**Background**
A regional health service lends exercise machines to people recovering from a stroke, ankle surgery or long bed rest. It needs a portable electric ankle trainer: a machine that slowly swings one foot up and down while the patient stays passive. Machines come back, are cleaned and lent out again, and the service's own workshops repair them. They are bought by tender, as a middle-priced product.

**Goals**
- Serve a patient who sits, with the calf sloping 35 to 40 degrees down to the foot, or lies, with the calf within 10 degrees of level.
- In both postures, move the foot at least 25 degrees up and 45 degrees down from square to the shin, at 20 to 200 degrees a minute.
- Move 5 kg at the ball of the foot, 140 mm ahead of the ankle. Hold still against a push of 200 N there, and never press there with more than 200 N.
- Carry 150 N of leg without tipping.
- Let the leg out by hand, at any foot angle and without power.
- Give the patient a stop that works even if the program hangs, on a lead of at least 1 m, and a helper a second stop on the machine.

**Constraints**
- 2,000 machines a year.
- Feet up to 290 mm long. The ankle joint lies about 65 mm above the sole and 60 mm ahead of the heel's back.
- At most 650 x 240 mm on the floor, leads aside and ready for use, and at most 8 kg.
- Supply of 24 V and at most 48 W.
- IEC 60601-1. Closing gaps that a finger can enter stay at 25 mm or more, after ISO 13854.
- Indoor use. Fabrics come off by hand for washing; everything else is wiped.

## Design

**What the foot asks of the drive**

The ball of the foot lies 140 mm ahead of the ankle and about 70 mm below it, so 5 kg there can act at a radius of 157 mm: 49 N x 0.157 m = 7.7 N m. The tray adds about 1.1 N m (1.6 kg at 70 mm), so the drive needs 8.8 N m. A push of 200 N gives 200 x 0.14 = 28 N m, which must be held but not moved.

**One axis for everything, 143 mm up**

Arm, calf cradle and foot tray all turn in the stand on the ankle's own axis. A separate tilt axis would shift the ankle with each change of posture.

The walls nest: 170 mm over the stand, 163.6 over the arm, 150 over the cradle and 143.6 over the tray. Two short pivots, one on each side, leave the space between them free for the heel.

Lying, the arm's underside cover comes down to 100.4 mm below the axis just behind the cheeks. Add 24.6 mm for a finger, 15 mm of rail and 3 mm of rubber foot, and the axis lies 143 mm up. The tray's heel end stays within 101 mm of it.

The rails edge the stand's floor, which runs on under the arm to rear feet 240 mm behind the axis. With a leg on the pad these feet carry about 190 N, and floor and rails bend at some 85 MPa.

In use the actuator ends the tray's swing. Should its rod come off the pin with the patient sitting, the toe would drop 16 degrees further, onto whatever the machine stands on. So a tab, folded up 24 mm from the front edge of the stand's floor, catches the tray after 13 degrees. Lying, the tray's swing ends 30 degrees higher, so the tab catches it only after 43 and doesn't protect the ankle. That stays open: the arm needs a stop for the tray, just past its range, which works in both postures. In use the tab stays 41 mm below the tray, which leaves room for a finger.

**Pushing beside the heel**

A worm gearmotor on the pivot is the obvious drive. At some 70 mm long, outside the cheek, it would make the machine 85 + 70 + 106 = 261 mm wide, over the limit. I choose a bought 24 V linear actuator under the calf instead. Its screw holds 1500 N without a brake.

Placed in the middle, the rod's head, 10 mm in radius, would cut into the steel heel cup, whose back is 66 mm behind the axis. So the actuator sits 46 mm toward the near side, and its rod is pinned between two 4 mm heel levers, 74.7 mm from the axis.

The pins are 222 mm apart with the rod in, and 99.5 mm of the 100 mm stroke gives 84 degrees. The lever arm is least with the foot up, at 51.1 mm:
- 260 N gives 260 x 0.0511 = 13.3 N m, against 8.8 needed.
- The patient's push loads the rod with 28 / 0.0511 = 548 N, against 1500.
- A limit of 300 N gives at most 300 x 0.0747 = 22.4 N m. With the tray's 1.1 N m that is 168 N at the ball of the foot.

A 12 mm bar ties the levers to both tray walls. Even if it carried the 548 N alone, it would bend at about 66 MPa.

**Two postures, locked by pins**

The leg's 150 N at 233 mm is 35 N m, and the arm's own weight brings that to about 40. Two M6 wing screws hold it, 54.5 mm from the axis, so each must resist 40 / (2 x 0.0545) = 367 N. As friction clamps they would need about 1,800 N each at a coefficient of 0.2, while 1 N m from a hand gives about 830 N. So their tips enter holes in the arm plates. There are two pairs of holes, 30 degrees apart; at 42, only 11 mm would be left between the arm and the stand's floor.

With the screws out, the arm must not drop. A stud in the far cheek runs in an arc slot of the arm, and five disc springs press two friction washers with 240 N. At a coefficient of 0.35 this gives 2 x 0.35 x 240 x 0.036 = 6 N m, against 4 to 5 N m of weight. Where sheets and washers stray, the springs may give only 215 N, and so 5.4 N m. The coefficient is assumed, so the hold isn't shown yet: it must be measured, and below 0.32 the stay needs stronger springs. With a leg in, 40 N m would drop it, so a damper must slow the arm; its size is to be worked out. The slot's ends line up the holes.

**Carrying the calf over the drive**

The cradle has a padded floor at its knee end and a fabric sling near the ankle. A tongue runs from the floor over the actuator and dips 20 degrees away from the leg. Two guide studs in arc slots carry the cradle. It lifts 10 degrees for threading straps and wiping, and a spring plunger latches it down.

**A brace that opens upward**

Each cuff is two padded flaps that overlap at the crown, so the foot is laid in and lifted out from above. Straps close by hook and loop. Those over forefoot and calf are sewn to tapes that go round the metal through slots. Brace, sling and both tapes come off whole, with no seam to undo.

**Sheet steel for the frame, moulds for the hand**

At 2,000 a year the frame doesn't repay casting or moulding tools. It is laser cut from DC01, 2 mm thick and 1.5 for the underside cover, folded and powder coated, with 4 mm S235 for lugs and levers. Welding distorts, so bush seats and pin holes are reamed in line afterwards, and both tray walls are lowered at the heel, so that the reamer can reach the levers. The pivots are turned steel sleeves, with plastic bushes in arm and tray.

The handset's shells and the hood over the control board are moulded in ABS, and the keypad in silicone. Foam and padded fabric are die cut. The side plates have no decorative cut-outs, since a finger could reach through them to the tray's sliding walls.

**Stopping without the program**

The handset's stop key opens a microswitch in the holding circuit of a relay, which cuts the motor's supply. A break in that circuit or a pulled plug does the same. The helper's latching button breaks the 24 V ahead of the board. The motor bridge limits the current, and a trimmer sets it to 300 N on each machine. A second shunt, with its own comparator and trimmer, opens the relay's holding circuit at 340 N.

The handset's lead is 1.2 m long. No wire crosses the ankle hinge. The leads from actuator, socket and stop button lie in a loop over the hood, long enough to lay the underside cover on the bench with everything plugged in.

**Building and servicing**

The actuator is pinned into the welded arm through a hole in its far plate. The arm goes into the stand and gets its friction stay. The tray slides in and is pinned to the rod, the cradle is laid in, and the pivot sleeves and screws follow. Both force limits are set with the cover open; fabrics go on once it is closed. Screws, clips and plugs let a workshop reverse all this.

**Check against the brief**

- Postures: met. The calf slopes 36.5 degrees down to the foot sitting and 6.5 degrees lying.
- Foot angles: met, 30 up and 54 down, in both postures.
- Speed: the top is met. At 6 mm/s the slowest point of the stroke gives 276 degrees a minute. Steady running at 20 is to be tested.
- Moving 5 kg: met. Holding 200 N: met in the drive, missed by the stand: sitting with the foot raised, the push runs nearly level, and under 222 N of machine and leg, and 21 N of the push itself, the feet would need a coefficient of 199 / 243 = 0.82, too much to count on. Lying, it points up to 24 degrees upward and lifts 81 N of the 222, so they would need 1.3. So a 25 mm strap, 3 m long and with a buckle, is to come in the box; the model has only its slots so far. The strap runs through two slots in the stand's rear floor and round the chair's legs or the mattress, to hold the stand back and down; whether it still slides or tips is to be tested. The 200 N ceiling is met by calculation, at 168 N, but rests on the trimmer, so each machine is tested. If that limit failed, the actuator's 1500 N would give some 800 N there, so the second one drops the relay at 340 N on the rod: (340 x 0.0747 + 1.1) / 0.14 = 189 N at the ball of the foot. It too is tested on each machine.
- Tipping: met by calculation. The pad's middle is 202 mm behind the axis sitting and 234 lying. With rear feet at 116 mm, where the cheeks end, about 60 N on the pad would tip the machine with a 1 kg foot in the tray, and about 40 N with none. At 240 mm they stand behind the pad's middle in both postures. Lying, 150 N at the pad's very end, 38 mm behind them, gives 5.7 N m, against some 11 from the machine's own weight.
- Release by hand: met; every strap peels open.
- Stops and lead: met in the circuit, to be proved by test; the lead is 1.2 m.
- Foot: met for length, with 320 mm from heel lining to toe edge, and the axis 66.5 mm above the brace's sole and 61 mm ahead of the heel. That sole is 84 mm wide, so fit on broad feet is to be tested.
- Size: met, about 551 x 215 mm at the longest point of the foot's swing, over wing screws and stop button.
- Mass: not shown. The machine is specified at 7.6 kg, to be worked out from its parts and weighed. The strap adds about 0.15 kg, which leaves some 0.2 kg for damper, guards, tray stop and far latch; if they need more, the frame must become lighter.
- Supply: met, 24 V and 48 W.
- Finger gaps: met at the heel (37.1 mm) and between levers and actuator (25.8 mm). Missed by 0.9 mm under the arm: lying, its plates stay 25.6 mm over the stand's rails just behind the cheeks, but 1.5 mm of cover leaves 24.1 mm. From 5 mm further back there are 25 mm, so the guards at the cheeks must cover these 5 mm too. Met at the side plates, where the tray's walls slide past: only the strap slots and the scale's pointer are open there, too narrow for a finger at 5.5 mm or less. Missed where tray and arm come down past the cheeks' upper edges, 11 and 1.2 mm inside them; fingers must stay out while it runs. Guards must keep them out there, and their shape is to be worked out.
- Washing: met for fabrics. The foam is glued in, and its resistance to disinfectant is to be tested.
- IEC 60601-1: to be tested. Price: not costed.

One more weak spot: the plunger latches only the near wall. A stiff ankle can pull the calf strap up, and I estimate that the cradle's far rear corner then lifts about 12 mm. So the far wall must get a latch too.

The model that follows has neither the arm's damper nor the guards at the cheeks yet, nor the tray's stop, the far latch and the strap, and isn't released without them.

design.py (build123d, millimetres) builds the pieces and their assembly, and ends with product, the parts list, where each made piece names the folder of its shop programs. Its other words: bodies: what moves as one, the first standing still; joins: how the copies of a body hold; joints: a tree, each at 0 in the pose drawn; after: joints that move first; holds_by: the pair that keeps a setting, or hand, or load; stops: copies that meet at the end of a range; loops: pins that close a linkage; cables: drawn only; order: each copy with the way it comes from, and how far; show: about six seconds of the product at work; comes_out: pulls right out; beside: lies by the product; carries: the load of its use; yearly: how many are made in a year; spec: the ratings, loads, sizes and flows of such a product; drives: what moves each axis; tools: tool points with their payload. Part 1 of 3:

FILE: design.py
"""Electric ankle trainer: a stand, a tilting arm with a calf cradle, and a foot tray that a linear actuator swings."""

import math

from build123d import *


# Plates are drawn about the ankle axis: x along the link, y across, z square to the link.
# An outline is a list of corners (x, z) or (x, z, radius); a slot is (from, to, width).

# ---------------------------------------------------------------- axes
AXIS_H = 143  # ankle axis over the floor
ARM_TILT = 41  # sitting position
TILT_RANGE = 30  # down to the lying position, which leaves room for a finger over the stand's floor
CRADLE_TILT = 36.5
CRADLE_LIFT = 10  # unlatched, to thread the straps and wipe under it; it latches only when down
PLANTAR, DORSAL = 54, 30  # foot down (as drawn) and up, from square to the shin

# ---------------------------------------------------------------- sheet and nested widths; cut edges are deburred before coating
SHEET, BEND_R = 2, 2
KNEE = SHEET + BEND_R  # outside radius of a bend
LUG_T = 4
FOAM = 3
SIDE_PLAY = 0.2
BUSH_BORE, BUSH_OD, BUSH_FLANGE, BUSH_T = 12, 14, 20, 1  # flanged plain bush in a 14 H7 seat
BUSH_PRESS = 0.04  # bushes are sold so much over their seats
STAND_Y = 85  # outer faces
ARM_Y = STAND_Y - SHEET - BUSH_T - SIDE_PLAY
CRADLE_Y = 75
TRAY_Y = CRADLE_Y - SHEET - BUSH_T - SIDE_PLAY
SPACER_D, SPACER_T = 22, 4.5  # between arm and cradle

# ---------------------------------------------------------------- stand
FOOT_D, FOOT_H = 20, 3
STAND_LOW, STAND_TOE, STAND_HEEL = FOOT_H - AXIS_H, -166, 250  # the rear feet stand behind the calf pad's middle
RAIL_H = 15  # along the floor behind the cheeks; the arm's cover stays 24 clear of it
TOE_REST_H, TOE_REST_Y, TOE_REST_R = 24, 30, 6  # height, half width, corner; it catches the tray 13 degrees past its range sitting, and 43 lying, should the rod come off its pin
CHEEK = [(STAND_TOE, STAND_LOW + KNEE), (STAND_HEEL, STAND_LOW + KNEE), (STAND_HEEL, STAND_LOW + RAIL_H, 8), (118, STAND_LOW + RAIL_H, 14),
         (86, -80, 70), (50, -13, 150), (17.5, 31.5, 30),
         (-29, 31.5, 28), (-29, -26, 20), (-48, -64.5, 65), (-148, -105, 25), (STAND_TOE, -128, 15)]
TETHER_AT, TETHER_SLOT = (230, 20), (30, 5)  # two slots in the floor, for the 25 mm strap to chair or bed
FEET = [(x, s * (STAND_Y - KNEE - FOOT_D / 2)) for x in (STAND_TOE + 18, STAND_HEEL - FOOT_D / 2) for s in (-1, 1)]
PIVOT_HOLE = 8.2  # M8
INDEX_R, INDEX_AT, INDEX_HOLE = 54.5, -33, 6.8  # wing screws, M6
WING_SET, WING_L, WING_TURNS = -58, 10, 4
INDEX_PLAY = math.degrees((INDEX_HOLE - 6) / 2 / INDEX_R)  # so far the arm settles onto them
CLINCH = {6: (11, 4, 8.7), 4: (7.9, 2, 5.4)}  # self-clinching nuts (body, height, shank)
CLINCH_STUD, CLINCH_STUD_L = 4, 10
# A stud in the far cheek runs in an arc slot of the arm, whose ends line up the index holes. Five disc springs in series press two
# friction washers on masked steel with 240 N, which gives 6 N m against the 4 to 5 N m of the unlocked arm's weight.
# They are 1.25 short of solid, and give 215 to 255 N where sheets and washers stray by 0.4 in all
STAY_R, STAY_AT, STAY_HOLE = 36, -49, 10.2
FRICTION_D, FRICTION_T = 18, BUSH_T + SIDE_PLAY
DISCS, DISC_D, DISC_T, DISC_FITTED = 5, 20, 0.5, 0.75  # DIN 2093 C 20, each 1.15 high when free
DISC_STACK = DISCS * DISC_FITTED
STAY_WASHER = (6.4, 18, 1.6)  # ISO 7093 M6

# ---------------------------------------------------------------- arm
ARM_LOW, ARM_TOP, ARM_END = -121, -31.5, 268
FLANGE_W, FLANGE_FROM, FLANGE_TO = 18, 54, 252  # lower flanges, which carry the cover
CORNER_R, CORNER_W, CORNER_TOP = 3, 12, -72  # the side plates turn in to meet the end panel
CORNER_X = ARM_END - SHEET - CORNER_R
ARM_SIDE = [(FLANGE_FROM, ARM_LOW + KNEE), (CORNER_X, ARM_LOW + KNEE), (CORNER_X, CORNER_TOP), (CORNER_X - 2, CORNER_TOP), (258, ARM_TOP, 39),
            (63, ARM_TOP, 30), (7.5, 43, 30), (-43, 7.5, 30), (41, -110, 30)]
PANEL_Y, PANEL_TOP, PANEL_LIP = ARM_Y - CORNER_W, -70, ARM_END - FLANGE_TO
EAR_L, EAR_Y = 8, (ARM_Y - SHEET, ARM_Y - KNEE)  # the upper lip's ears are welded to the side plates, the lower lip's to their flanges
PLUNGER_AT, PLUNGER_HOLE, PLUNGER_NECK = (78.5, -44.5), 8.2, 6  # M8 x 1
PLUNGER_PIN, PLUNGER_TRAVEL, PLUNGER_SEAT = 5, 5, 5.8
STUD_AT, STUD_HOLE = (92, -53), 6.4
GROMMET_AT, GROMMET_HOLE, GROMMET_D, GROMMET_LIP = (197, -80), 25, 31, 2
STOP_AT, STOP_HOLE, STOP_TRAVEL = (205, -72), 16.2, 4  # the helper's stop button, in the far plate
STOP_BLOCK_X, STOP_TAG_Y = 4.4, 6.66  # its two contact blocks are separate poles; the NC contact lies between the two tags of one block
INLET_AT, INLET_HOLE, INLET_FLATS = (238, -70), 12.2, 11.2  # DC socket 5.5 x 2.5 in the far plate
INLET_TAGS = {"centre pin": (0, 0), "sleeve": (0, -4), "switch": (0, 4)}  # centre plus; the switch tag, which a plug parts from the sleeve, stays free
ACCESS_HOLE = 11  # in the far plate, for the reamer and the anchor pin
COVER_T, COVER_FROM, COVER_TO, COVER_Y = 1.5, 62, FLANGE_TO - 1, ARM_Y - KNEE - 0.8  # underside cover
COVER_SCREWS = [(x, y) for x in (134, 235) for y in (-69.5, 69.5)]
COVER_LOW = ARM_LOW - COVER_T
# The leads of actuator, stop button and socket lie in one loop over the hood, long enough to lay the cover on the bench
LOOP_FROM, LOOP_TO, LOOP_Y, LOOP_Z, LOOP_R, LOOP_DROP = 140, 215, 56.5, -92, 16.5, 18  # the middles of its two turns, their radius, and the fall in the rear one
CLIP_AT, CLIP_REACH, CLIP_R, CLIP_T = (134, -50), 10.5, 3.7, 2.4  # P-clip of the handset's lead

# ---------------------------------------------------------------- calf cradle
CRADLE_LOW, CRADLE_FROM, CRADLE_END = -29.5, 190, 276  # where the floor begins, and the walls' lobes behind the arm
FOLD_CUT_R = 3  # the relief before each fold of the floor is fully round, since the leg's load passes it
FOLD_CUT_FROM, FOLD_CUT_TOP = CRADLE_FROM - 2 * FOLD_CUT_R, CRADLE_LOW + KNEE + FOLD_CUT_R
CRADLE_RIM = [(94, -88, 16), (121, -41, 8), (FOLD_CUT_FROM, -41, 5), (FOLD_CUT_FROM, FOLD_CUT_TOP, FOLD_CUT_R), (CRADLE_FROM, FOLD_CUT_TOP, FOLD_CUT_R),
              (CRADLE_FROM, CRADLE_LOW + KNEE), (CRADLE_END, CRADLE_LOW + KNEE), (266, 27, 48), (176, 45.5, 280), (66, 31, 330), (-40, 45.5, 39.5)]
NEAR_SKIRT = [(-40, -12, 39.5), (23.5, -108.5, 20), (54, -105.5, 40)]  # runs down beside the heel drive and screens it
FAR_SKIRT = [(-40, -25.5, 39.5)]
TONGUE_BEND, TONGUE_L, TONGUE_Y, TONGUE_DIP, TONGUE_R = 150, 24, 50, 20, 20  # the floor runs on over the drive, padded, and dips away from the leg
TONGUE_ROOT = 18  # radius where the tongue leaves the floor
PAD_END, PAD_LIP_L, PAD_LIP_Y = CRADLE_END - 1.5, 6, 64  # the pad turns down over the floor's rear edge
SLING_X, SLING_Z = 50, 16.5
CALF_X, CALF_Z = 226, 6.5
CALF_SLOT = ((205, CALF_Z), (250, CALF_Z), 4.5)
CRADLE_SLOTS = [((29, SLING_Z), (75, SLING_Z), 4), ((29, -SLING_Z), (76, -SLING_Z), 4), CALF_SLOT]
CALF_PAD = [(CRADLE_FROM - 4, CRADLE_LOW + KNEE), (CRADLE_END, CRADLE_LOW + KNEE), (264, 24, 46), (CRADLE_FROM - 4, 42, 7)]
SCALE_IN, SCALE_OUT, SCALE_T, SCALE_SPAN = 29, 39, 1, 112
TICK_STEP, TICK_W, TICK_DEEP, TICKS = 5, 0.3, 0.3, (3.5, 6)

# ---------------------------------------------------------------- foot tray
# All of the heel end lies within 101 of the axis, and passes the stand's floor with 37 to spare, where a finger needs 25
TRAY_LOW, TRAY_TOE, TRAY_HEEL = -74.5, -259, 68
HEEL_PIN = (69.5, -27.5)
HEEL_RIM = HEEL_PIN[1] - 6.5  # the reamer and the pin's head pass over both walls
SOLE_Z = TRAY_LOW + SHEET + FOAM
TRAY_RIM = [(0, 31, 19), (-26, -4.5, 12), (TRAY_TOE, -52.5, 18)]
TRAY_SIDE = [(TRAY_TOE, TRAY_LOW + KNEE), (71.5, TRAY_LOW + KNEE, 7), (88.5, -49.5, 12), (86, HEEL_RIM, 9), (59.5, HEEL_RIM, 20), *TRAY_RIM]
LINING_TOE, LINING_HEEL, LINING_SHOULDER = TRAY_TOE - 2, 54, 31
LINING_SIDE = [(LINING_TOE, TRAY_LOW + KNEE), (LINING_HEEL, TRAY_LOW + KNEE), (LINING_HEEL, -29, 6), TRAY_RIM[0], (-26, -4, 12), (LINING_TOE, -52, 19)]
FOREFOOT_AT, FOREFOOT_TILT = (-96, -43.5), 8  # middle and slope of the strap slot
STRAP_SLOT = (50, 5.5)
POINTER = [(-40, -18.5), (-46, -16.5), (-45, -21.5)]
SCALE_ZERO = math.degrees(math.atan2(POINTER[0][1], POINTER[0][0])) % 360 - PLANTAR - CRADLE_TILT
HEEL_BAR_AT, HEEL_BAR_D, HEEL_BAR_HOLE, HEEL_BAR_L = (76, -48.5), 12, 12.2, 2 * TRAY_Y  # welded all round at both ends
HEEL_LEVER = [(54, TRAY_LOW + SHEET), (66, TRAY_LOW + SHEET), (88, -51, 10), (75, -19.5, 7.5), (62.5, -19.5, 7.5)]  # beside the heel
CUP_X, CUP_R, CUP_SPAN, CUP_WING, CUP_H, CUP_CORNER = 28, 36, 65, 10, 39, 6  # padded heel cup, for a heel 61 behind the axis
CUP_BRIM = 3  # its foam stands so far over the steel
HEEL_BAND_X, HEEL_BAND_TOP, HEEL_BAND_SLOT = -3, -42, (43, 4.5)  # a band on each ankle flap holds the brace down, through the floor
HEEL_LAP = 70  # the two lap under the floor, with hook tape between them

# ---------------------------------------------------------------- pivots and pins
SLEEVE_D, SLEEVE_AF, SLEEVE_HEAD = BUSH_BORE - 0.06, 17, 3
SLEEVE_L = STAND_Y - SHEET - (TRAY_Y - SHEET - SIDE_PLAY)
STUD_D, STUD_AF, STUD_SLOT = 10, 14, 10.5
STUD_L = ARM_Y - CRADLE_Y + 0.3  # the heads stand clear of the cradle's coat
STAY_L, STAY_EDGE = 2 * (FRICTION_T + SHEET) + DISC_STACK, 0.2  # a small chamfer, so that the stud still guides the last disc
EYE_W, FORK_GAP = 20, 20.6
FORK_Y = FORK_GAP / 2 + LUG_T
PIN_D, PIN_HOLE, PIN_HEAD, PIN_HEAD_H, PIN_GRIP, PIN_L = 6.3, 6.4, 10, 2, 2 * FORK_Y + 0.8, 33
GROOVE_D, GROOVE_W = 5, 0.8  # DIN 6799 5
EDGE = 0.5  # lead-in chamfer

# ---------------------------------------------------------------- bought linear actuator
# Drawn about its rear pin: z along the rod, y toward the motor. Its own end switches bound the ankle's range.
DRIVE_Y, ANCHOR_Z, ANCHOR_H = -46, (ARM_LOW + PANEL_TOP) / 2, PANEL_TOP - ARM_LOW - 2 * KNEE - 1
# It is ordered with a long rod end, so that the heel levers stop more than 25 short of its nose and can't trap a finger.
PINS_APART, STROKE, ROD_SPEED = 222, 100, 6
ROD_D, TUBE_D, WIPER_D, WIPER_L, WIPER_BACK = 20, 33, 36, 14, 34
GEARBOX_Z, GEARBOX_L, GEARBOX_W = 14, 30, 44
MOTOR_D, MOTOR_L, MOTOR_OFF = 34, 58, 38
GLAND_D, GLAND_L, GLAND_Z = 10, 9, 23
THRUST, THRUST_LIMIT = 260, 300  # N, in use and as the H-bridge limits it; the screw holds 1500

# ---------------------------------------------------------------- control board and its hood
BOARD_AT, BOARD_L, BOARD_W, BOARD_T, BOARD_INSET, BOARD_HOLE, STANDOFF_H = (130, 35), 84, 48, 1.6, 4.5, 3.2, 6
BOARD_SCREWS = [(x * (BOARD_L / 2 - BOARD_INSET), y * (BOARD_W / 2 - BOARD_INSET)) for x in (-1, 1) for y in (-1, 1)]
XH_PITCH, XH_MOUTH, XH_H, XH_OUT, XH_LEAD = 2.5, 9.2, 6.1, 2.5, 3  # JST XH, side entry
SOCKETS = {"handset": (7, (-22, XH_MOUTH - BOARD_W / 2), 0), "actuator": (6, (BOARD_L / 2 - XH_MOUTH, 5), 90),
           "supply": (2, (BOARD_L / 2 - XH_MOUTH, -10), 90)}  # pins, middle of the pin row, turn
SUPPLY_PLUS, SUPPLY_MINUS = -XH_PITCH / 2, XH_PITCH / 2  # pins 1 and 2, along the supply socket's row
HOOD_AT, HOOD_L, HOOD_W, HOOD_H, HOOD_R, HOOD_WALL, HOOD_DRAFT = (3.5, -1), 101, 58, 20, 5, 2, 1  # placed from the board's middle
HOOD_EAR, HOOD_HOLE, NOTCH_H = 14, 4.5, 12.5
NOTCH_W = {"handset": 20, "actuator": 6, "supply": 6}  # the handset's cores run straight out; the others have 7 behind their plugs to gather
TRIMMERS_AT, TRIMMER_HOLE = [(4, 3), (14, 3)], 4  # both force limits are set through the hood's roof
HOOD_STUDS = [(HOOD_AT[0] + s * (HOOD_L + HOOD_EAR) / 2, HOOD_AT[1] + s * (HOOD_W / 2 - HOOD_R - HOOD_EAR / 2)) for s in (-1, 1)]

# ---------------------------------------------------------------- straps and brace
# A band is the near half of its path across the machine: corners (y, height) or (y, height, radius).
TAPE_W, TAPE_T, SLING_T, CUFF_T, LOOP_T, BINDING_W, BINDING_T = 38, 1.5, 1, 3, 2, 9, 1
HOOK_T, LAP_CLEAR = 1, 4  # the foot and calf tapes lap over the crown, with hook tape between their ends
SLING_LAP = 28  # each end hooks back onto the sling's loop face
SEAM_W, SEAM_DEEP, HEM, STITCH_W, STITCH_STEP = 0.5, 0.2, 9, 5, 3  # the thread draws the cloth in
SELVEDGE, RIB_STEP, FURROW_W, FURROW_DEEP = 3, 2, 0.9, 0.1  # the elastic straps are stitched along both edges, and woven in ribs between
BRACE_Y, BRACE_FROM = 42, -134  # the brace's sole
# Each cuff is two flaps that open at the crown, so that the foot is laid in and lifted out from above.
FLAP_LAP = 10  # the near flap tucks under the far one, and so far past its shoulder
FOOT_CUFF, FOOT_CUFF_X = [(-BRACE_Y, -34), (-BRACE_Y, 16, 28), (-18, 50, 26)], (-37, 26)
FOOT_TAPE_X, FOOT_STRAP_X = -3, -14
ANKLE_TILT = 25
ANKLE_CUFF, ANKLE_CUFF_X = [(-BRACE_Y, -80), (-BRACE_Y, 2, 26), (-20, 41, 22)], (-61, 3)
ANKLE_TAPE_X, ANKLE_STRAP_X, STRAP_TIP_R = -27, -32, 16
BINDING_LOW, ANKLE_TAPE_LOW = -15, -25
CALF_TOP, CALF_STRAP_X, SHIN_PAD_W = 59, 232, 52
TAB_L, TAB_W = 11, 14
PARTING = 0.5  # bindings and ankle tapes part at the crown

# ---------------------------------------------------------------- handset
HANDSET_AT, HANDSET_TURN = (215, -165), 12
HEAD_R, TAIL_R, HANDSET_L, SHELL_H, SHELL_EDGE, SHELL_WALL, SHELL_DRAFT = 29, 23, 57, 11, 7.5, 2.2, 2
CEILING, LIP_W, LIP_H, BOSS_BLEND = 8.5, 1, 1.4, 0.6
FACE_INSET, FACE_T = 8.5, 0.5
KEY_L, KEY_W, KEY_TOP, KEY_PLAY, MAT_T = 12, 7, 12.5, 0.6, 0.8
KEYS = {"mode": (-9.5, 0, 0), "up": (6.5, 12.5, -27), "down": (6.5, -12.5, 27), "stop": (24, 0, 90), "run": (42, 0, 90)}
LAMPS, LAMP_HOLE = [(-14, 7), (-8, 10.5), (-14, -7), (-8, -10.5)], 1.8
MAT_POSTS = [(0, 0), (14, 0), (33, 0)]
HANDSET_SCREWS, PCB_Z, PCB_INSET, TACT_H = [(20, 15), (20, -15), (54, 0)], -1.3, 6.5, 5
PIP_D, PIP_PLAY = 4.5, 0.2
# The stop key works a changeover microswitch, Omron D2F-01F, wired from COM to NC. It opens 0.4 down, and the key lands on its case at 0.7
SWITCH_L, SWITCH_W, SWITCH_H, SWITCH_OFF = 12.8, 5.8, 6.5, 1.5  # its case, and that case's middle from the plunger
SWITCH_PLUNGER, SWITCH_FREE, SWITCH_TRAVEL = 1.6, 7.4, 0.7
SWITCH_PITCH, SWITCH_TAG, SWITCH_HOLE = 5.08, (0.5, 1.2, 3.5), 1.5
SCREW_SEAT, WELL_D, SHELL_HOLE, SHELL_PILOT = PCB_Z - 2.4, 4.8, 2.5, 1.8  # ST2.2
LEAD_D, RELIEF_NECK, RELIEF_D, RELIEF_OUT = 5, 7.5, 10, 14  # the lead's end at the handset
COIL_AT, COIL_R, COIL_TURNS, COIL_RISE = (395, -76), 50, 2.75, 5.2  # the lead is 1.2 m long, for a patient who lies; its slack is coiled on the floor
SUPPLY_AT = (130, 250)
RING_D, RING_WIRE, RING_Y, RING_SWING, CLIP_TURN = 22, 1.4, 12.5, 18, 38

SIDES = (-1, 1)  # near, far
UP, DOWN = (Align.CENTER, Align.CENTER, Align.MIN), (Align.CENTER, Align.CENTER, Align.MAX)


# ================================================================ plane geometry
def polar(radius, angle):
    return radius * math.cos(math.radians(angle)), radius * math.sin(math.radians(angle))


def turned(point, angle):
    return polar(math.hypot(*point), math.degrees(math.atan2(point[1], point[0])) + angle)


def corners(path, closed=False):
    """Each corner of a path: its point, the ways in and out, the turn (left is positive) and the radius."""
    points, found = [Vector(*p[:2]) for p in path], []
    for k, here in enumerate(points):
        way_in = (here - points[k - 1]).normalized() if closed or k else None
        way_out = (points[(k + 1) % len(path)] - here).normalized() if closed or k < len(path) - 1 else None
        way_in, way_out = way_out if way_in is None else way_in, way_in if way_out is None else way_out
        found.append((here, way_in, way_out, math.atan2(way_in.cross(way_out).Z, way_in.dot(way_out)), path[k][2] if len(path[k]) > 2 else 0))
    return found


def shifted(path, amount):
    """The path that runs parallel on the left."""
    moved = []
    for here, way_in, way_out, turn, radius in corners(path):
        middle = (way_in + way_out).normalized()
        point = here + Vector(-middle.Y, middle.X) * (amount / math.cos(turn / 2))
        moved.append((point.X, point.Y, radius - math.copysign(1, turn) * amount if radius else 0))
    return moved


def both_sides(half):
    return [*half, *[(-p[0], *p[1:]) for p in reversed(half)]]


def rounded(path, closed=False):
    """The line through a list of corners."""
    arcs = []
    for here, way_in, way_out, turn, radius in corners(path, closed):
        reach = radius * math.tan(abs(turn) / 2)
        arcs.append((here - way_in * reach, here + way_out * reach, way_in, radius))
    with BuildLine() as line:
        for (_, last, _, _), (start, end, way, radius) in zip([arcs[-1 if closed else 0], *arcs], arcs):
            if (start - last).length > 1e-6:
                Line(last, start)
            if radius:
                TangentArc(start, end, tangent=way)
    return line.wire()


def outline(path):
    """The face inside a list of corners."""
    with BuildSketch() as sketch:
        make_face(rounded(path, closed=True).edges())
    face = sketch.face()
    return face if face.normal_at().Z > 0 else -face


def strip(path, thick):
    """The section of a bent sheet that lies on the left of a path."""
    return outline([*path, *reversed(shifted(path, thick))])


def slot(start, end, width):
    with BuildSketch() as sketch:
        SlotCenterPoint((Vector(start) + Vector(end)) / 2, end, width)
    return sketch.sketch


def drop(small, small_r, large, large_r):
    """Two circles and the tangents between them."""
    way = math.degrees(math.atan2(large[1] - small[1], large[0] - small[0]))
    side = 90 + math.degrees(math.asin((large_r - small_r) / math.dist(small, large)))
    with BuildSketch() as sketch:
        with BuildLine():
            nose = CenterArc(large, large_r, way - side, 2 * side)
            tail = CenterArc(small, small_r, way + side, 360 - 2 * side)
            Line(nose @ 1, tail @ 0)
            Line(tail @ 1, nose @ 0)
        make_face()
    return sketch.sketch


def stud_track(radius, first, sweep):
    """An arc slot whose ends stop a guide stud at the first angle, and so much further on."""
    play = math.copysign(math.degrees((STUD_SLOT - STUD_D) / 2 / radius), sweep)
    with BuildSketch() as sketch:
        with BuildLine(mode=Mode.PRIVATE):
            track = CenterArc((0, 0), radius, first + play, sweep - 2 * play)
        SlotArc(track, STUD_SLOT)
    return sketch.sketch


def channel(half, low):
    """Floor and both bends of a U."""
    return strip(both_sides([(-half, low + KNEE), (-half, low, KNEE)]), SHEET)


def wall_planes(half):
    return Plane.XZ.offset(half - SHEET), Plane.XZ.offset(-half)


# ================================================================ linkage
HEEL_ON_ARM = turned(HEEL_PIN, -ARM_TILT)
ANCHOR = (HEEL_ON_ARM[0] + math.sqrt(PINS_APART**2 - (HEEL_ON_ARM[1] - ANCHOR_Z) ** 2), ANCHOR_Z)
ROD_SLOPE = math.degrees(math.asin((HEEL_ON_ARM[1] - ANCHOR_Z) / PINS_APART))
LEVER_R = math.hypot(*HEEL_PIN)
LEAST_LEVER = min(abs(ANCHOR[0] * p[1] - ANCHOR[1] * p[0]) / math.dist(ANCHOR, p) for p in (HEEL_ON_ARM, turned(HEEL_ON_ARM, -PLANTAR - DORSAL)))
INDEX_HOLES = [polar(INDEX_R, INDEX_AT - ARM_TILT + tilt) for tilt in (-INDEX_PLAY, TILT_RANGE - INDEX_PLAY)]  # in both positions the arm rests on the screws
LATCH_HOLE = turned(PLUNGER_AT, ARM_TILT - CRADLE_TILT)


# ================================================================ stand
def cheek(side):
    """side: -1 near, 1 far."""
    with BuildSketch() as sketch:
        add(outline(CHEEK))
        Circle(PIVOT_HOLE / 2, mode=Mode.SUBTRACT)
        with Locations(polar(INDEX_R, INDEX_AT)):
            Circle(CLINCH[6][2] / 2, mode=Mode.SUBTRACT)
        if side > 0:
            with Locations(polar(STAY_R, STAY_AT)):
                Circle(STAY_HOLE / 2, mode=Mode.SUBTRACT)
    return sketch.sketch


def toe_rest():
    """A tab that folds up from the floor's front edge."""
    front = STAND_TOE - KNEE
    with BuildPart() as rest:
        extrude(Plane.XZ * strip([(front, STAND_LOW + TOE_REST_H), (front, STAND_LOW, KNEE), (STAND_TOE, STAND_LOW)], SHEET), TOE_REST_Y, both=True)
        fillet(rest.edges().group_by(Axis.Z)[-1].filter_by(Axis.X), TOE_REST_R)
    return rest.part


def make_stand():
    with BuildPart() as stand:
        extrude(Plane.YZ.offset(STAND_TOE) * channel(STAND_Y, STAND_LOW), STAND_HEEL - STAND_TOE)
        add(toe_rest())
        for plane, side in zip(wall_planes(STAND_Y), SIDES):
            extrude(plane * cheek(side), SHEET)
        with BuildSketch(Plane.XY.offset(STAND_LOW)):
            for s in SIDES:
                with Locations((TETHER_AT[0], s * TETHER_AT[1])):
                    SlotOverall(*TETHER_SLOT, rotation=-45 * s)
        extrude(amount=SHEET, mode=Mode.SUBTRACT)
    return stand.part


# ================================================================ arm
def arm_side(side):
    own = [(GROMMET_AT, GROMMET_HOLE), (PLUNGER_AT, PLUNGER_HOLE)] if side < 0 else [(STOP_AT, STOP_HOLE), (ANCHOR, ACCESS_HOLE)]
    with BuildSketch() as inlet:
        with Locations(INLET_AT):
            Circle(INLET_HOLE / 2)
            Rectangle(2 * INLET_HOLE, INLET_FLATS, mode=Mode.INTERSECT)
    with BuildSketch() as sketch:
        add(outline(ARM_SIDE))
        for at, d in [((0, 0), BUSH_OD), (STUD_AT, STUD_HOLE), *[(at, INDEX_HOLE) for at in INDEX_HOLES], *own]:
            with Locations(at):
                Circle(d / 2, mode=Mode.SUBTRACT)
        if side > 0:
            add([inlet.sketch, stud_track(STAY_R, STAY_AT - ARM_TILT - INDEX_PLAY, TILT_RANGE + INDEX_PLAY)], mode=Mode.SUBTRACT)
    return sketch.sketch


ARM_FLANGE = [(-ARM_Y, ARM_LOW + KNEE), (-ARM_Y, ARM_LOW, KNEE), (FLANGE_W - ARM_Y, ARM_LOW)]
ARM_CORNER = [(CORNER_X, -ARM_Y), (ARM_END, -ARM_Y, SHEET + CORNER_R), (ARM_END, -PANEL_Y)]
PANEL = [(FLANGE_TO, ARM_LOW), (ARM_END, ARM_LOW, KNEE), (ARM_END, PANEL_TOP, KNEE), (FLANGE_TO, PANEL_TOP)]


def make_arm_plate(side):
    with BuildPart() as plate:
        extrude(wall_planes(ARM_Y)[0] * arm_side(side), SHEET)
        extrude(Plane.YZ.offset(FLANGE_FROM) * strip(ARM_FLANGE, SHEET), FLANGE_TO - FLANGE_FROM)
        extrude(Plane.XY.offset(ARM_LOW + KNEE + 2) * strip(ARM_CORNER, SHEET), CORNER_TOP - ARM_LOW - KNEE - 2)
        with BuildSketch(Plane.XY.offset(ARM_LOW)):
            with Locations([at for at in COVER_SCREWS if at[1] < 0]):
                Circle(CLINCH[4][2] / 2)
        extrude(amount=SHEET, mode=Mode.SUBTRACT)
        if side > 0:
            mirror(about=Plane.XZ, mode=Mode.REPLACE)
    return plate.part


def make_near_arm_plate():
    return make_arm_plate(-1)


def make_far_arm_plate():
    return make_arm_plate(1)


def make_end_panel():
    # Butt welded between the arm plates, since the brake can't fold so deep a U in one piece
    with BuildPart() as panel:
        extrude(Plane.XZ * strip(PANEL, SHEET), PANEL_Y, both=True)
        for half, low in zip(EAR_Y, (PANEL_TOP - SHEET, ARM_LOW)):
            with BuildSketch(Plane.XY.offset(low)):
                with Locations((FLANGE_TO, 0)):
                    Rectangle(EAR_L, 2 * half, align=(Align.MIN, Align.CENTER))
            extrude(amount=SHEET)
    return panel.part


def pin_mouth(plate):
    return plate.edges().filter_by(GeomType.CIRCLE).filter_by(lambda e: abs(e.radius - PIN_HOLE / 2) < 1e-4).sort_by(Axis.Z)[0]


def anchor_lug():
    foot = ARM_END - SHEET - ANCHOR[0]
    with BuildSketch() as sketch:
        add(outline([(foot, -ANCHOR_H / 2), (foot, ANCHOR_H / 2), (-9, 8.5, 8), (-9, -8.5, 8)]))
        Circle(PIN_HOLE / 2, mode=Mode.SUBTRACT)
    return sketch.sketch


def make_anchor_lug():
    with BuildPart() as lug:
        extrude(anchor_lug(), LUG_T)
        chamfer(pin_mouth(lug), EDGE)
    return lug.part


def make_cover():
    with BuildPart() as cover:
        with BuildSketch():
            with Locations(((COVER_FROM + COVER_TO) / 2, 0)):
                RectangleRounded(COVER_TO - COVER_FROM, 2 * COVER_Y, 4)
            with Locations(COVER_SCREWS):
                Circle(4.5 / 2, mode=Mode.SUBTRACT)
            with Locations(BOARD_AT), Locations(BOARD_SCREWS):
                Circle(4.2 / 2, mode=Mode.SUBTRACT)  # clinch standoffs M3
            with Locations((CLIP_AT[0], CLIP_AT[1] + CLIP_REACH), *[Vector(BOARD_AT) + at for at in HOOD_STUDS]):
                Circle(CLINCH_STUD / 2, mode=Mode.SUBTRACT)
        extrude(amount=COVER_T)
    return cover.part


# ================================================================ calf cradle
def cradle_side(side):
    first = math.degrees(math.atan2(STUD_AT[1], STUD_AT[0])) + ARM_TILT - CRADLE_TILT
    with BuildSketch() as sketch:
        add(outline([*CRADLE_RIM, *(NEAR_SKIRT if side < 0 else FAR_SKIRT)]))
        add([slot(*s) for s in CRADLE_SLOTS], mode=Mode.SUBTRACT)
        add(stud_track(math.hypot(*STUD_AT), first, -CRADLE_LIFT), mode=Mode.SUBTRACT)  # its upper end carries the leg
        Circle(BUSH_BORE / 2, mode=Mode.SUBTRACT)
        if side < 0:
            with Locations(LATCH_HOLE):
                Circle(PLUNGER_SEAT / 2, mode=Mode.SUBTRACT)
    return sketch.sketch


def tongue(root, tip, half, corner):
    return outline([(root, -half), (root, half), (tip, half, corner), (tip, -half, corner)])


def calf_floor(end, half, corner, tip, tongue_half, root, tip_corner=0):
    """The floor from its rear end, and the tongue that leaves its front edge by a radius on each side."""
    far = [(end, half), (CRADLE_FROM, half, corner), (CRADLE_FROM, tongue_half, root), (tip, tongue_half, tip_corner)]
    return outline([*far, *[(p[0], -p[1], *p[2:]) for p in reversed(far)]])


def turned_down(radius, thick, angle, long, half, corner):
    """A bend about the y axis, from straight above it toward -x, and the tongue beyond."""
    with BuildPart() as lip:
        with BuildSketch(Plane.YZ):
            with Locations((0, radius)):
                Rectangle(2 * half, thick, align=(Align.CENTER, Align.MIN))
        revolve(axis=-Axis.Y, revolution_arc=angle)
        extrude(Plane.XY.rotated((0, -angle, 0)).offset(radius) * tongue(0, -long, half, corner), thick)
    return lip.part


def make_calf_cradle():
    with BuildPart() as cradle:
        extrude(Plane.YZ.offset(CRADLE_FROM) * channel(CRADLE_Y, CRADLE_LOW), CRADLE_END - CRADLE_FROM)
        extrude(Plane.XY.offset(CRADLE_LOW) * calf_floor(CRADLE_END, CRADLE_Y - KNEE, 0, TONGUE_BEND, TONGUE_Y, TONGUE_ROOT), SHEET)
        with Locations((TONGUE_BEND, 0, CRADLE_LOW - BEND_R)):
            add(turned_down(BEND_R, SHEET, TONGUE_DIP, TONGUE_L, TONGUE_Y, TONGUE_R))
        for plane, side in zip(wall_planes(CRADLE_Y), SIDES):
            extrude(plane * cradle_side(side), SHEET)
    return cradle.part


PAD_NOSE, PAD_LIP = (TONGUE_L + FOAM, TONGUE_Y + FOAM, TONGUE_R + FOAM), (PAD_LIP_L, PAD_LIP_Y, 4)  # length, half width, corner; the foam overhangs the steel


def calf_pad_middle():
    with BuildSketch() as sketch:
        add(calf_floor(PAD_END, CRADLE_Y - SHEET - FOAM, 2, TONGUE_BEND, PAD_NOSE[1], TONGUE_ROOT - FOAM))
    return sketch.sketch


def make_calf_pad():
    with BuildPart() as pad:
        extrude(calf_pad_middle(), FOAM)
        with Locations((TONGUE_BEND, 0, -KNEE)):
            add(turned_down(KNEE, FOAM, TONGUE_DIP, *PAD_NOSE))
        with Locations(Location((PAD_END, 0, -FOAM), (0, 0, 180))):
            add(turned_down(FOAM, FOAM, 90, *PAD_LIP))
    return pad.part


def make_calf_side_pad():
    with BuildPart() as pad:
        with BuildSketch():
            add(outline(CALF_PAD))
            add(slot(*CALF_SLOT), mode=Mode.SUBTRACT)
        extrude(amount=FOAM)
    return pad.part


def ticks():
    """Angle, inner and outer radius of each tick; the short ones are whole tens."""
    count = int(SCALE_SPAN / 2 / TICK_STEP) - 1
    return [(k * TICK_STEP, SCALE_OUT - 0.6 - TICKS[k % 2], SCALE_OUT - 0.6) for k in range(-count, count + 1)]


def scale_band():
    with BuildSketch() as sketch:
        with BuildLine():
            rim = CenterArc((0, 0), SCALE_OUT, -SCALE_SPAN / 2, SCALE_SPAN)
            inner = CenterArc((0, 0), SCALE_IN, SCALE_SPAN / 2, -SCALE_SPAN)
            Line(rim @ 1, inner @ 0)
            Line(inner @ 1, rim @ 0)
        make_face()
    return sketch.sketch


def make_angle_scale():
    with BuildPart() as scale:
        extrude(scale_band(), SCALE_T)
        with BuildSketch(Plane.XY.offset(SCALE_T)):
            for angle, inner, outer in ticks():
                with Locations(polar((inner + outer) / 2, angle)):
                    Rectangle(outer - inner, TICK_W, rotation=angle)
        extrude(amount=-TICK_DEEP, mode=Mode.SUBTRACT)
    return scale.part


# ================================================================ foot tray
def pierced(path):
    """A tray wall or its lining, with the strap slot that both have."""
    with BuildSketch() as sketch:
        add(outline(path))
        with Locations(FOREFOOT_AT):
            SlotOverall(*STRAP_SLOT, rotation=FOREFOOT_TILT, mode=Mode.SUBTRACT)
    return sketch.sketch


def tray_side():
    with BuildSketch() as sketch:
        add(pierced(TRAY_SIDE))
        add(outline([(*p, 0.3) for p in POINTER]), mode=Mode.SUBTRACT)
        Circle(BUSH_OD / 2, mode=Mode.SUBTRACT)
        with Locations(HEEL_BAR_AT):
            Circle(HEEL_BAR_HOLE / 2, mode=Mode.SUBTRACT)
    return sketch.sketch


def heel_band_slots():
    with BuildSketch() as sketch:
        with Locations([(HEEL_BAND_X, s * (BRACE_Y + CUFF_T + TAPE_T / 2)) for s in SIDES]):
            SlotOverall(*HEEL_BAND_SLOT)
    return sketch.sketch


def make_foot_tray():
    with BuildPart() as tray:
        extrude(Plane.YZ.offset(TRAY_TOE) * channel(TRAY_Y, TRAY_LOW), TRAY_HEEL - TRAY_TOE)
        for plane in wall_planes(TRAY_Y):
            extrude(plane * tray_side(), SHEET)
        extrude(Plane.XY.offset(TRAY_LOW) * heel_band_slots(), SHEET, mode=Mode.SUBTRACT)
    return tray.part


def make_heel_bar():
    with BuildPart() as bar:
        Cylinder(HEEL_BAR_D / 2, HEEL_BAR_L)
    return bar.part


def heel_lever():
    with BuildSketch() as sketch:
        add(outline(HEEL_LEVER))
        with Locations(HEEL_BAR_AT):
            Circle(HEEL_BAR_HOLE / 2, mode=Mode.SUBTRACT)
        with Locations(HEEL_PIN):
            Circle(PIN_HOLE / 2, mode=Mode.SUBTRACT)
    return sketch.sketch


def make_heel_lever():
    with BuildPart() as lever:
        extrude(heel_lever(), LUG_T)
        chamfer(pin_mouth(lever), EDGE)
    return lever.part


def heel_wall(radius, thick, high):
    """Rolled about the z axis, with a straight wing at each end."""
    end = Vector(polar(radius, CUP_SPAN)) + Vector(polar(CUP_WING, CUP_SPAN + 90))
    with BuildPart() as wall:
        extrude(strip([(end.X, end.Y), (radius / math.cos(math.radians(CUP_SPAN)), 0, radius), (end.X, -end.Y)], thick), high)
        fillet(wall.edges().group_by(Axis.Z)[-1].filter_by(lambda e: abs(e.length - thick) < 1e-6), CUP_CORNER)
    return wall.part


CUP, CUP_LINING = (CUP_R, SHEET, CUP_H), (CUP_R - FOAM, FOAM, CUP_H - FOAM + CUP_BRIM)


def make_heel_cup():
    return heel_wall(*CUP)


def make_cup_lining():
    return heel_wall(*CUP_LINING)


def insole(toe, half, heel):
    """Square in front, and with a round heel that lies in the cup."""
    with BuildSketch() as sketch:
        add(outline([(toe, -half, 2), (LINING_SHOULDER, -half, 2), (LINING_SHOULDER, half, 2), (toe, half, 2)]))
        with Locations((CUP_X, 0)):
            Circle(heel - SIDE_PLAY)
    return sketch.sketch


def make_floor_lining():
    with BuildPart() as lining:
        extrude(insole(LINING_TOE, TRAY_Y - SHEET - FOAM, CUP_R), FOAM)
        extrude(heel_band_slots(), FOAM, mode=Mode.SUBTRACT)
    return lining.part


def make_wall_lining():
    with BuildPart() as lining:
        with BuildSketch():
            add(pierced(LINING_SIDE))
            Circle(SPACER_D / 2, mode=Mode.SUBTRACT)  # the sleeve's head lies sunk in the foam
        extrude(amount=FOAM)
    return lining.part


# ================================================================ straps and brace
FOOT_ARCH, ANKLE_ARCH = both_sides(FOOT_CUFF), both_sides(ANKLE_CUFF)
FOOT_OUTSIDE, ANKLE_OUTSIDE = shifted(FOOT_ARCH, CUFF_T), shifted(ANKLE_ARCH, CUFF_T)
FOOT_UNDER = (TRAY_LOW - FOREFOOT_AT[1]) / math.cos(math.radians(FOREFOOT_TILT)) - (FOOT_TAPE_X + TAPE_W / 2) * math.tan(math.radians(FOREFOOT_TILT))
FOOT_TAPE = both_sides([(0, FOOT_UNDER), (-TRAY_Y, FOOT_UNDER, KNEE), (-TRAY_Y, -2.2, TAPE_T), (-60, -2.2, 6), FOOT_OUTSIDE[2]])
CALF_TAPE = both_sides([(0, CRADLE_LOW), (-CRADLE_Y, CRADLE_LOW, KNEE), (-CRADLE_Y, CALF_Z - 1.7, TAPE_T), (-62, CALF_Z - 1.7, 6), (-53, 38, 32), (-24, CALF_TOP, 32)])
SLING_IN, SLING_OUT, SLING_BAR = 3.6 - CRADLE_Y, -1.6 - CRADLE_Y, SLING_Z - 0.4  # round the bar between the wall's slots
SLING_RUN = [(SLING_OUT, -SLING_BAR, 2), (-60, -SLING_BAR, 10), (-24, -39, 30), (0, -39)]
LAP_T = 2 * TAPE_T + HOOK_T


def on_slope(path, k, run=0.0):
    """The point so far along the straight after corner k; a negative run counts back from its end."""
    (here, _, way, turn, radius), (there, _, _, next_turn, next_radius) = corners(path)[k:k + 2]
    point = there - way * next_radius * math.tan(abs(next_turn) / 2) if run < 0 else here + way * radius * math.tan(abs(turn) / 2)
    return point.X + run * way.X, point.Y + run * way.Y


def near_flap(arch):
    """Up from the sole, over a lower shoulder, and on under the far flap."""
    (y, z, radius), rise, under = arch[2], corners(arch)[2][1], shifted(arch, -CUFF_T)
    return [*arch[:2], (y - CUFF_T * rise.X / rise.Y, z - CUFF_T, radius), under[3], on_slope(under, 3, FLAP_LAP)]


def far_flap(arch):
    """From the crown down to the sole."""
    return [(PARTING, arch[3][1]), *arch[3:]]


def near_binding(arch, low):
    over = shifted(near_flap(arch), CUFF_T)
    return [(over[0][0], low), *over[1:3], (-PARTING, over[2][1])]


def far_binding(arch, low):
    over = shifted(far_flap(arch), CUFF_T)
    return [*over[:-1], (over[-1][0], low)]


def lap(ring, lift):
    """So far outside a tape's ring, from low on the near slope to past the far shoulder."""
    over = shifted(ring, lift)
    return [on_slope(over, 3, LAP_CLEAR), *over[4:-4], on_slope(over, len(ring) - 5, LAP_CLEAR)]


def lapped(ring):
    """The tape from its outer end, over the crown, out through the far wall, underneath, in through the near wall and over the crown again."""
    (y, z, radius), fall = ring[-4], corners(ring)[-4][1].Y
    return [*lap(ring, TAPE_T + HOOK_T)[:-1], (y - (TAPE_T + HOOK_T) / fall, z, radius), *ring[-3:-1], *ring[1:4], *lap(ring, 0)[1:]]


def over_tape(ring, near, rim, crown):
    """A strap that is sewn along a tape's outer end, and hangs over the near wall's rim to pull it tight or peel it off."""
    over, middle, outside = shifted(ring, LAP_T), len(ring) // 2, ring[1][0] - TAPE_T
    return [(outside, near), (outside, rim, 8), (-crown, over[middle][1], 34), *over[middle:-4], on_slope(over, len(ring) - 5, -8)]


def over_ankle(lift):
    over = shifted(ANKLE_OUTSIDE, lift)
    return [on_slope(over, 1), *over[2:-1], (over[-1][0], ANKLE_TAPE_LOW)]


UNDER_CALF_TAPE, SLING_FACE, SLING_TAIL = shifted(CALF_TAPE, -CUFF_T), shifted(SLING_RUN, SLING_T), shifted(SLING_RUN, 2 * SLING_T + HOOK_T)
FOOT_CUFF_W, ANKLE_CUFF_W = (end - start for start, end in (FOOT_CUFF_X, ANKLE_CUFF_X))
HEEL_BAND_Y, HEEL_LAP_LOW = BRACE_Y + CUFF_T, TRAY_LOW - TAPE_T - HOOK_T
BANDS = {  # path, thickness, width
    "near foot cuff": (near_flap(FOOT_ARCH), CUFF_T, FOOT_CUFF_W),
    "far foot cuff": (far_flap(FOOT_ARCH), CUFF_T, FOOT_CUFF_W),
    "near foot binding": (near_binding(FOOT_ARCH, BINDING_LOW), BINDING_T, BINDING_W),
    "far foot binding": (far_binding(FOOT_ARCH, BINDING_LOW), BINDING_T, BINDING_W),
    "foot tape": (lapped(FOOT_TAPE), TAPE_T, TAPE_W),
    "foot hook tape": (lap(FOOT_TAPE, TAPE_T), HOOK_T, TAPE_W),
    "foot strap": (over_tape(FOOT_TAPE, -10, 31, 24), TAPE_T, TAPE_W),
    "near ankle cuff": (near_flap(ANKLE_ARCH), CUFF_T, ANKLE_CUFF_W),
    "far ankle cuff": (far_flap(ANKLE_ARCH), CUFF_T, ANKLE_CUFF_W),
    "near ankle binding": (near_binding(ANKLE_ARCH, 2 * BINDING_LOW), BINDING_T, BINDING_W),
    "far ankle binding": (far_binding(ANKLE_ARCH, 2 * BINDING_LOW), BINDING_T, BINDING_W),
    "ankle tape": ([(ANKLE_OUTSIDE[0][0], ANKLE_TAPE_LOW), *ANKLE_OUTSIDE[1:3], (-PARTING, ANKLE_OUTSIDE[2][1])], LOOP_T, TAPE_W),
    "ankle hook tape": (over_ankle(LOOP_T), HOOK_T, TAPE_W),
    "ankle strap": (over_ankle(LOOP_T + HOOK_T), TAPE_T, TAPE_W),
    "near heel band": ([(HEEL_LAP / 2, TRAY_LOW), (-HEEL_BAND_Y, TRAY_LOW, TAPE_T), (-HEEL_BAND_Y, HEEL_BAND_TOP)], TAPE_T, TAPE_W),
    "far heel band": ([(HEEL_BAND_Y, HEEL_BAND_TOP), (HEEL_BAND_Y, HEEL_LAP_LOW, KNEE), (-HEEL_LAP / 2, HEEL_LAP_LOW)], TAPE_T, TAPE_W),
    "heel hook tape": ([(-HEEL_LAP / 2, HEEL_LAP_LOW), (HEEL_LAP / 2, HEEL_LAP_LOW)], HOOK_T, TAPE_W),
    "calf tape": (lapped(CALF_TAPE), TAPE_T, TAPE_W),
    "calf hook tape": (lap(CALF_TAPE, TAPE_T), HOOK_T, TAPE_W),
    "calf strap": (over_tape(CALF_TAPE, 5, 42, 30), TAPE_T, TAPE_W),
    "shin pad": (both_sides([on_slope(UNDER_CALF_TAPE, 3), *UNDER_CALF_TAPE[4:6]]), CUFF_T, SHIN_PAD_W),
    "sling": (both_sides([on_slope(SLING_TAIL, 1, SLING_LAP), SLING_TAIL[1], (SLING_IN, SLING_TAIL[1][1], 2), (SLING_IN, SLING_BAR, 2), (SLING_OUT, SLING_BAR, 2), *SLING_RUN[:-1]]),
              SLING_T, TAPE_W),
    "sling hook tape": ([on_slope(SLING_FACE, 1), on_slope(SLING_FACE, 1, SLING_LAP)], HOOK_T, TAPE_W),
}
ROUND_TIPS = ("ankle strap", "ankle hook tape")
SOLE_PLANES = {  # under each cuff: height at the cuff's middle, and slope
    "foot cuff": ((SOLE_Z - FOREFOOT_AT[1]) / math.cos(math.radians(FOREFOOT_TILT)) - sum(FOOT_CUFF_X) / 2 * math.tan(math.radians(FOREFOOT_TILT)), FOREFOOT_TILT),
    "ankle cuff": (SOLE_Z / math.cos(math.radians(ANKLE_TILT)) - sum(ANKLE_CUFF_X) / 2 * math.tan(math.radians(ANKLE_TILT)), ANKLE_TILT),
}
CUFFS = {f"{side} {cuff}": plane for cuff, plane in SOLE_PLANES.items() for side in ("near", "far")}


def middle_line(name):
    path, thick, _ = BANDS[name]
    return rounded(shifted(path, thick / 2))


def seam(name):
    """The corners of a band's line of stitches, across and along it: a zigzag on the bindings, a hem on the straps, the shin pad and the foot tape."""
    line, half = middle_line(name), BANDS[name][2] / 2 - 1
    if name.endswith("binding"):
        return [(STITCH_W / 2 * (-1) ** k, STITCH_STEP * k) for k in range(1, int(line.length / STITCH_STEP))]
    if name == "foot tape":
        hem = line.length * line.param_at_point((-TRAY_Y - TAPE_T / 2, FOOT_UNDER + HEM))
    else:
        hem = {"foot strap": HEM, "calf strap": HEM, "ankle strap": STRAP_TIP_R, "shin pad": HEM}.get(name)
    return [(-half, hem), (half, hem)] if hem else []


def edge_seams(name):
    """Where a band's long seams lie, across it."""
    return [s * (BANDS[name][2] / 2 - SELVEDGE) for s in SIDES] if name.endswith("strap") else []


def furrow(name):
    """The shallow V between two ribs of a strap, along its outer face."""
    path, thick, _ = BANDS[name]
    line = Plane.YZ * rounded(shifted(path, thick))
    with BuildPart() as groove:
        with BuildSketch(Plane(line @ 0, x_dir=(1, 0, 0), z_dir=-(line % 0))):
            Polygon((0, -FURROW_DEEP), (FURROW_W, FURROW_DEEP), (-FURROW_W, FURROW_DEEP), align=None)
        sweep(path=line)
    return groove.part

def stitches(name):
    """The place on a band's outer face, and the length, of each stroke of its seam."""
    line, points = middle_line(name), [Vector(at) for at in seam(name)]
    for start, end in zip(points, points[1:]):
        middle, stroke = (start + end) / 2, end - start
        at, way = line @ (middle.Y / line.length), line % (middle.Y / line.length)
        face = Plane((middle.X, at.X, at.Y), x_dir=(stroke.X, stroke.Y * way.X, stroke.Y * way.Y), z_dir=(0, -way.Y, way.X))
        yield face.offset(BANDS[name][1] / 2 - SEAM_DEEP), stroke.length - 3 * SEAM_W


def make_band(name):
    path, thick, width = BANDS[name]
    with BuildPart() as band:
        extrude(Plane.YZ * strip(path, thick), width / 2, both=True)
        if name in CUFFS:
            low, slope = CUFFS[name]
            split(bisect_by=Plane((0, 0, low), z_dir=(math.sin(math.radians(slope)), 0, math.cos(math.radians(slope)))))
        if name in ROUND_TIPS:
            tip = band.edges().filter_by(lambda e: abs(e.length - thick) < 1e-6).sort_by_distance((0, *path[0]))[:2]
            fillet(tip, STRAP_TIP_R)
        for x in edge_seams(name):
            extrude(Plane.YZ.offset(x) * strip(shifted(path, thick - SEAM_DEEP), 3 * SEAM_DEEP), SEAM_W / 2, both=True, mode=Mode.SUBTRACT)
        if name.endswith("strap"):
            groove = furrow(name)
            with GridLocations(RIB_STEP, 0, round((width - 2 * SELVEDGE) / RIB_STEP) - 1, 1):
                add(groove, mode=Mode.SUBTRACT)
        strokes = list(stitches(name))
        if strokes:
            with Locations([place for place, _ in strokes]):
                Box(strokes[0][1], SEAM_W, 3 * SEAM_DEEP, align=UP, mode=Mode.SUBTRACT)
    return band.part


def make_near_foot_cuff():
    return make_band("near foot cuff")


def make_far_foot_cuff():
    return make_band("far foot cuff")


def make_near_foot_binding():
    return make_band("near foot binding")


def make_far_foot_binding():
    return make_band("far foot binding")


def make_foot_tape():
    return make_band("foot tape")


def make_foot_hook_tape():
    return make_band("foot hook tape")


def make_foot_strap():
    return make_band("foot strap")


def make_near_ankle_cuff():
    return make_band("near ankle cuff")


def make_far_ankle_cuff():
    return make_band("far ankle cuff")


def make_near_ankle_binding():
    return make_band("near ankle binding")


def make_far_ankle_binding():
    return make_band("far ankle binding")


def make_ankle_tape():
    return make_band("ankle tape")


def make_ankle_hook_tape():
    return make_band("ankle hook tape")


def make_ankle_strap():
    return make_band("ankle strap")


def make_near_heel_band():
    return make_band("near heel band")


def make_far_heel_band():
    return make_band("far heel band")


def make_heel_hook_tape():
    return make_band("heel hook tape")


def make_calf_tape():
    return make_band("calf tape")


def make_calf_hook_tape():
    return make_band("calf hook tape")


def make_calf_strap():
    return make_band("calf strap")


def make_shin_pad():
    return make_band("shin pad")


def make_sling():
    return make_band("sling")


def make_sling_hook_tape():
    return make_band("sling hook tape")


def make_brace_sole():
    with BuildPart() as sole:
        extrude(insole(BRACE_FROM, BRACE_Y, CUP_R - FOAM), CUFF_T)
    return sole.part


def make_brace_tab():
    with BuildPart() as tab:
        with BuildSketch():
            RectangleRounded(TAB_L, TAB_W, 1)
        extrude(amount=LOOP_T)
    return tab.part


# ================================================================ turned pieces of the frame
def hex_sleeve(d, length, across, thread, edge=EDGE):
    """A sleeve on a hexagon head, tapped through; the head's inner face is at z = 0."""
    with BuildPart() as sleeve:
        with BuildSketch():
            RegularPolygon(across / 2, 6, major_radius=False)
        extrude(amount=-SLEEVE_HEAD)
        Cylinder(d / 2, length, align=UP)
        chamfer(sleeve.edges().group_by(Axis.Z)[-1], edge)
        Hole(thread / 2)
    return sleeve.part


def make_pivot_sleeve():
    return hex_sleeve(SLEEVE_D, SLEEVE_L, SLEEVE_AF, 8)


def make_guide_stud():
    return hex_sleeve(STUD_D, STUD_L, STUD_AF, 6)


def make_stay_stud():
    return hex_sleeve(STUD_D, STAY_L, STUD_AF, 6, STAY_EDGE)


def make_clevis_pin():
    with BuildPart() as pin:
        Cylinder(PIN_D / 2, PIN_L, align=UP)
        chamfer(pin.edges().group_by(Axis.Z)[-1], EDGE)
        Cylinder(PIN_HEAD / 2, PIN_HEAD_H, align=DOWN)
        with BuildSketch(Plane.XY.offset(PIN_GRIP)):
            Circle(PIN_D)
            Circle(GROOVE_D / 2, mode=Mode.SUBTRACT)
        extrude(amount=GROOVE_W, mode=Mode.SUBTRACT)
    return pin.part


# ================================================================ control board and its hood
def make_control_board():
    with BuildPart() as board:
        with BuildSketch():
            RectangleRounded(BOARD_L, BOARD_W, 2)
            with Locations(BOARD_SCREWS):
                Circle(BOARD_HOLE / 2, mode=Mode.SUBTRACT)
        extrude(amount=BOARD_T)
    return board.part


def hood_body(inset):
    with BuildPart() as body:
        with BuildSketch():
            with Locations(HOOD_AT):
                RectangleRounded(HOOD_L - 2 * inset, HOOD_W - 2 * inset, HOOD_R - inset)
        extrude(amount=HOOD_H - inset, taper=HOOD_DRAFT)
        fillet(body.edges().group_by(Axis.Z)[-1], HOOD_R - 1 - inset)
    return body.part


def hood_notches():
    """Open to the rim, one before each plug."""
    flare = NOTCH_H * math.tan(math.radians(2 * HOOD_DRAFT))
    with BuildPart() as notches:
        for name, (_, at, turn) in SOCKETS.items():
            notch = outline(both_sides([(-NOTCH_W[name] / 2 - flare, 0), (-NOTCH_W[name] / 2, NOTCH_H, LEAD_D / 2)]))
            extrude(Pos(*at) * Rot(0, 0, turn) * (Plane.XZ.offset(XH_MOUTH) * notch), 12)
    return notches.part


def make_board_hood():
    """Its rim stands on the cover at z = 0."""
    with BuildPart() as hood:
        add(hood_body(0))
        with BuildSketch():
            with Locations([(x - s * HOOD_EAR / 2, y) for (x, y), s in zip(HOOD_STUDS, SIDES)]):
                SlotCenterToCenter(HOOD_EAR, HOOD_EAR)
        extrude(amount=HOOD_WALL, taper=HOOD_DRAFT)
        fillet(hood.edges().filter_by(Axis.Y).filter_by(lambda e: abs(e.center().Z - HOOD_WALL) < 1e-4), BOSS_BLEND)
        add([hood_body(HOOD_WALL), hood_notches()], mode=Mode.SUBTRACT)
        with Locations(HOOD_STUDS):
            Hole(HOOD_HOLE / 2)
        with Locations(TRIMMERS_AT):
            Hole(TRIMMER_HOLE / 2)
    return hood.part


# ================================================================ handset; the shells part at z = 0
def oval(inset):
    return drop((HANDSET_L, 0), TAIL_R - inset, (0, 0), HEAD_R - inset)


def shell_body(way, inset, high):
    with BuildPart() as body:
        extrude(oval(inset), way * high, taper=SHELL_DRAFT)
        fillet(body.edges().group_by(Axis.Z)[-1 if way > 0 else 0], SHELL_EDGE - inset)
    return body.part


def key_outlines(more):
    with BuildSketch() as sketch:
        for x, y, angle in KEYS.values():
            with Locations((x, y)):
                SlotOverall(KEY_L + more, KEY_W + more, rotation=angle)
    return sketch.sketch


def lead_mouth():
    with BuildPart() as mouth:
        with Locations((HANDSET_L + TAIL_R, 0)):
            Cylinder(RELIEF_NECK / 2, 10, rotation=(0, 90, 0))
    return mouth.part


def boss_roots(shell, z):
    return shell.edges().filter_by(lambda e: abs(e.center().Z - z) < 1e-4 and e.is_closed and e.length < 30)


def make_upper_shell():
    with BuildPart() as shell:
        add(shell_body(1, 0, SHELL_H))
        add(shell_body(1, SHELL_WALL, CEILING), mode=Mode.SUBTRACT)
        extrude(oval(SHELL_WALL - LIP_W - 0.1), LIP_H + 0.2, taper=SHELL_DRAFT, mode=Mode.SUBTRACT)  # rebate for the lip
        extrude(Plane.XY.offset(SHELL_H) * oval(FACE_INSET), -FACE_T, mode=Mode.SUBTRACT)
        extrude(Plane.XY.offset(SHELL_H) * key_outlines(KEY_PLAY), CEILING - SHELL_H, mode=Mode.SUBTRACT)
        with Locations([(*at, PCB_Z + BOARD_T) for at in HANDSET_SCREWS]):
            Cone(2.3, 2.45, CEILING - PCB_Z - BOARD_T + 0.5, align=UP)
        fillet(boss_roots(shell, CEILING), BOSS_BLEND)
        with Locations(LAMPS):
            Hole(LAMP_HOLE / 2)
        with Locations([(*at, PCB_Z + BOARD_T) for at in HANDSET_SCREWS]):
            Cone(SHELL_PILOT / 2, SHELL_PILOT / 2 - 0.08, CEILING - PCB_Z - BOARD_T, align=UP, mode=Mode.SUBTRACT)
        add(lead_mouth(), mode=Mode.SUBTRACT)
    return shell.part


def shell_wells():
    with BuildPart() as wells:
        with Locations([(*at, SCREW_SEAT) for at in HANDSET_SCREWS]):
            Cone(WELL_D / 2 + 0.2, WELL_D / 2, SHELL_H + SCREW_SEAT, align=DOWN)
    return wells.part
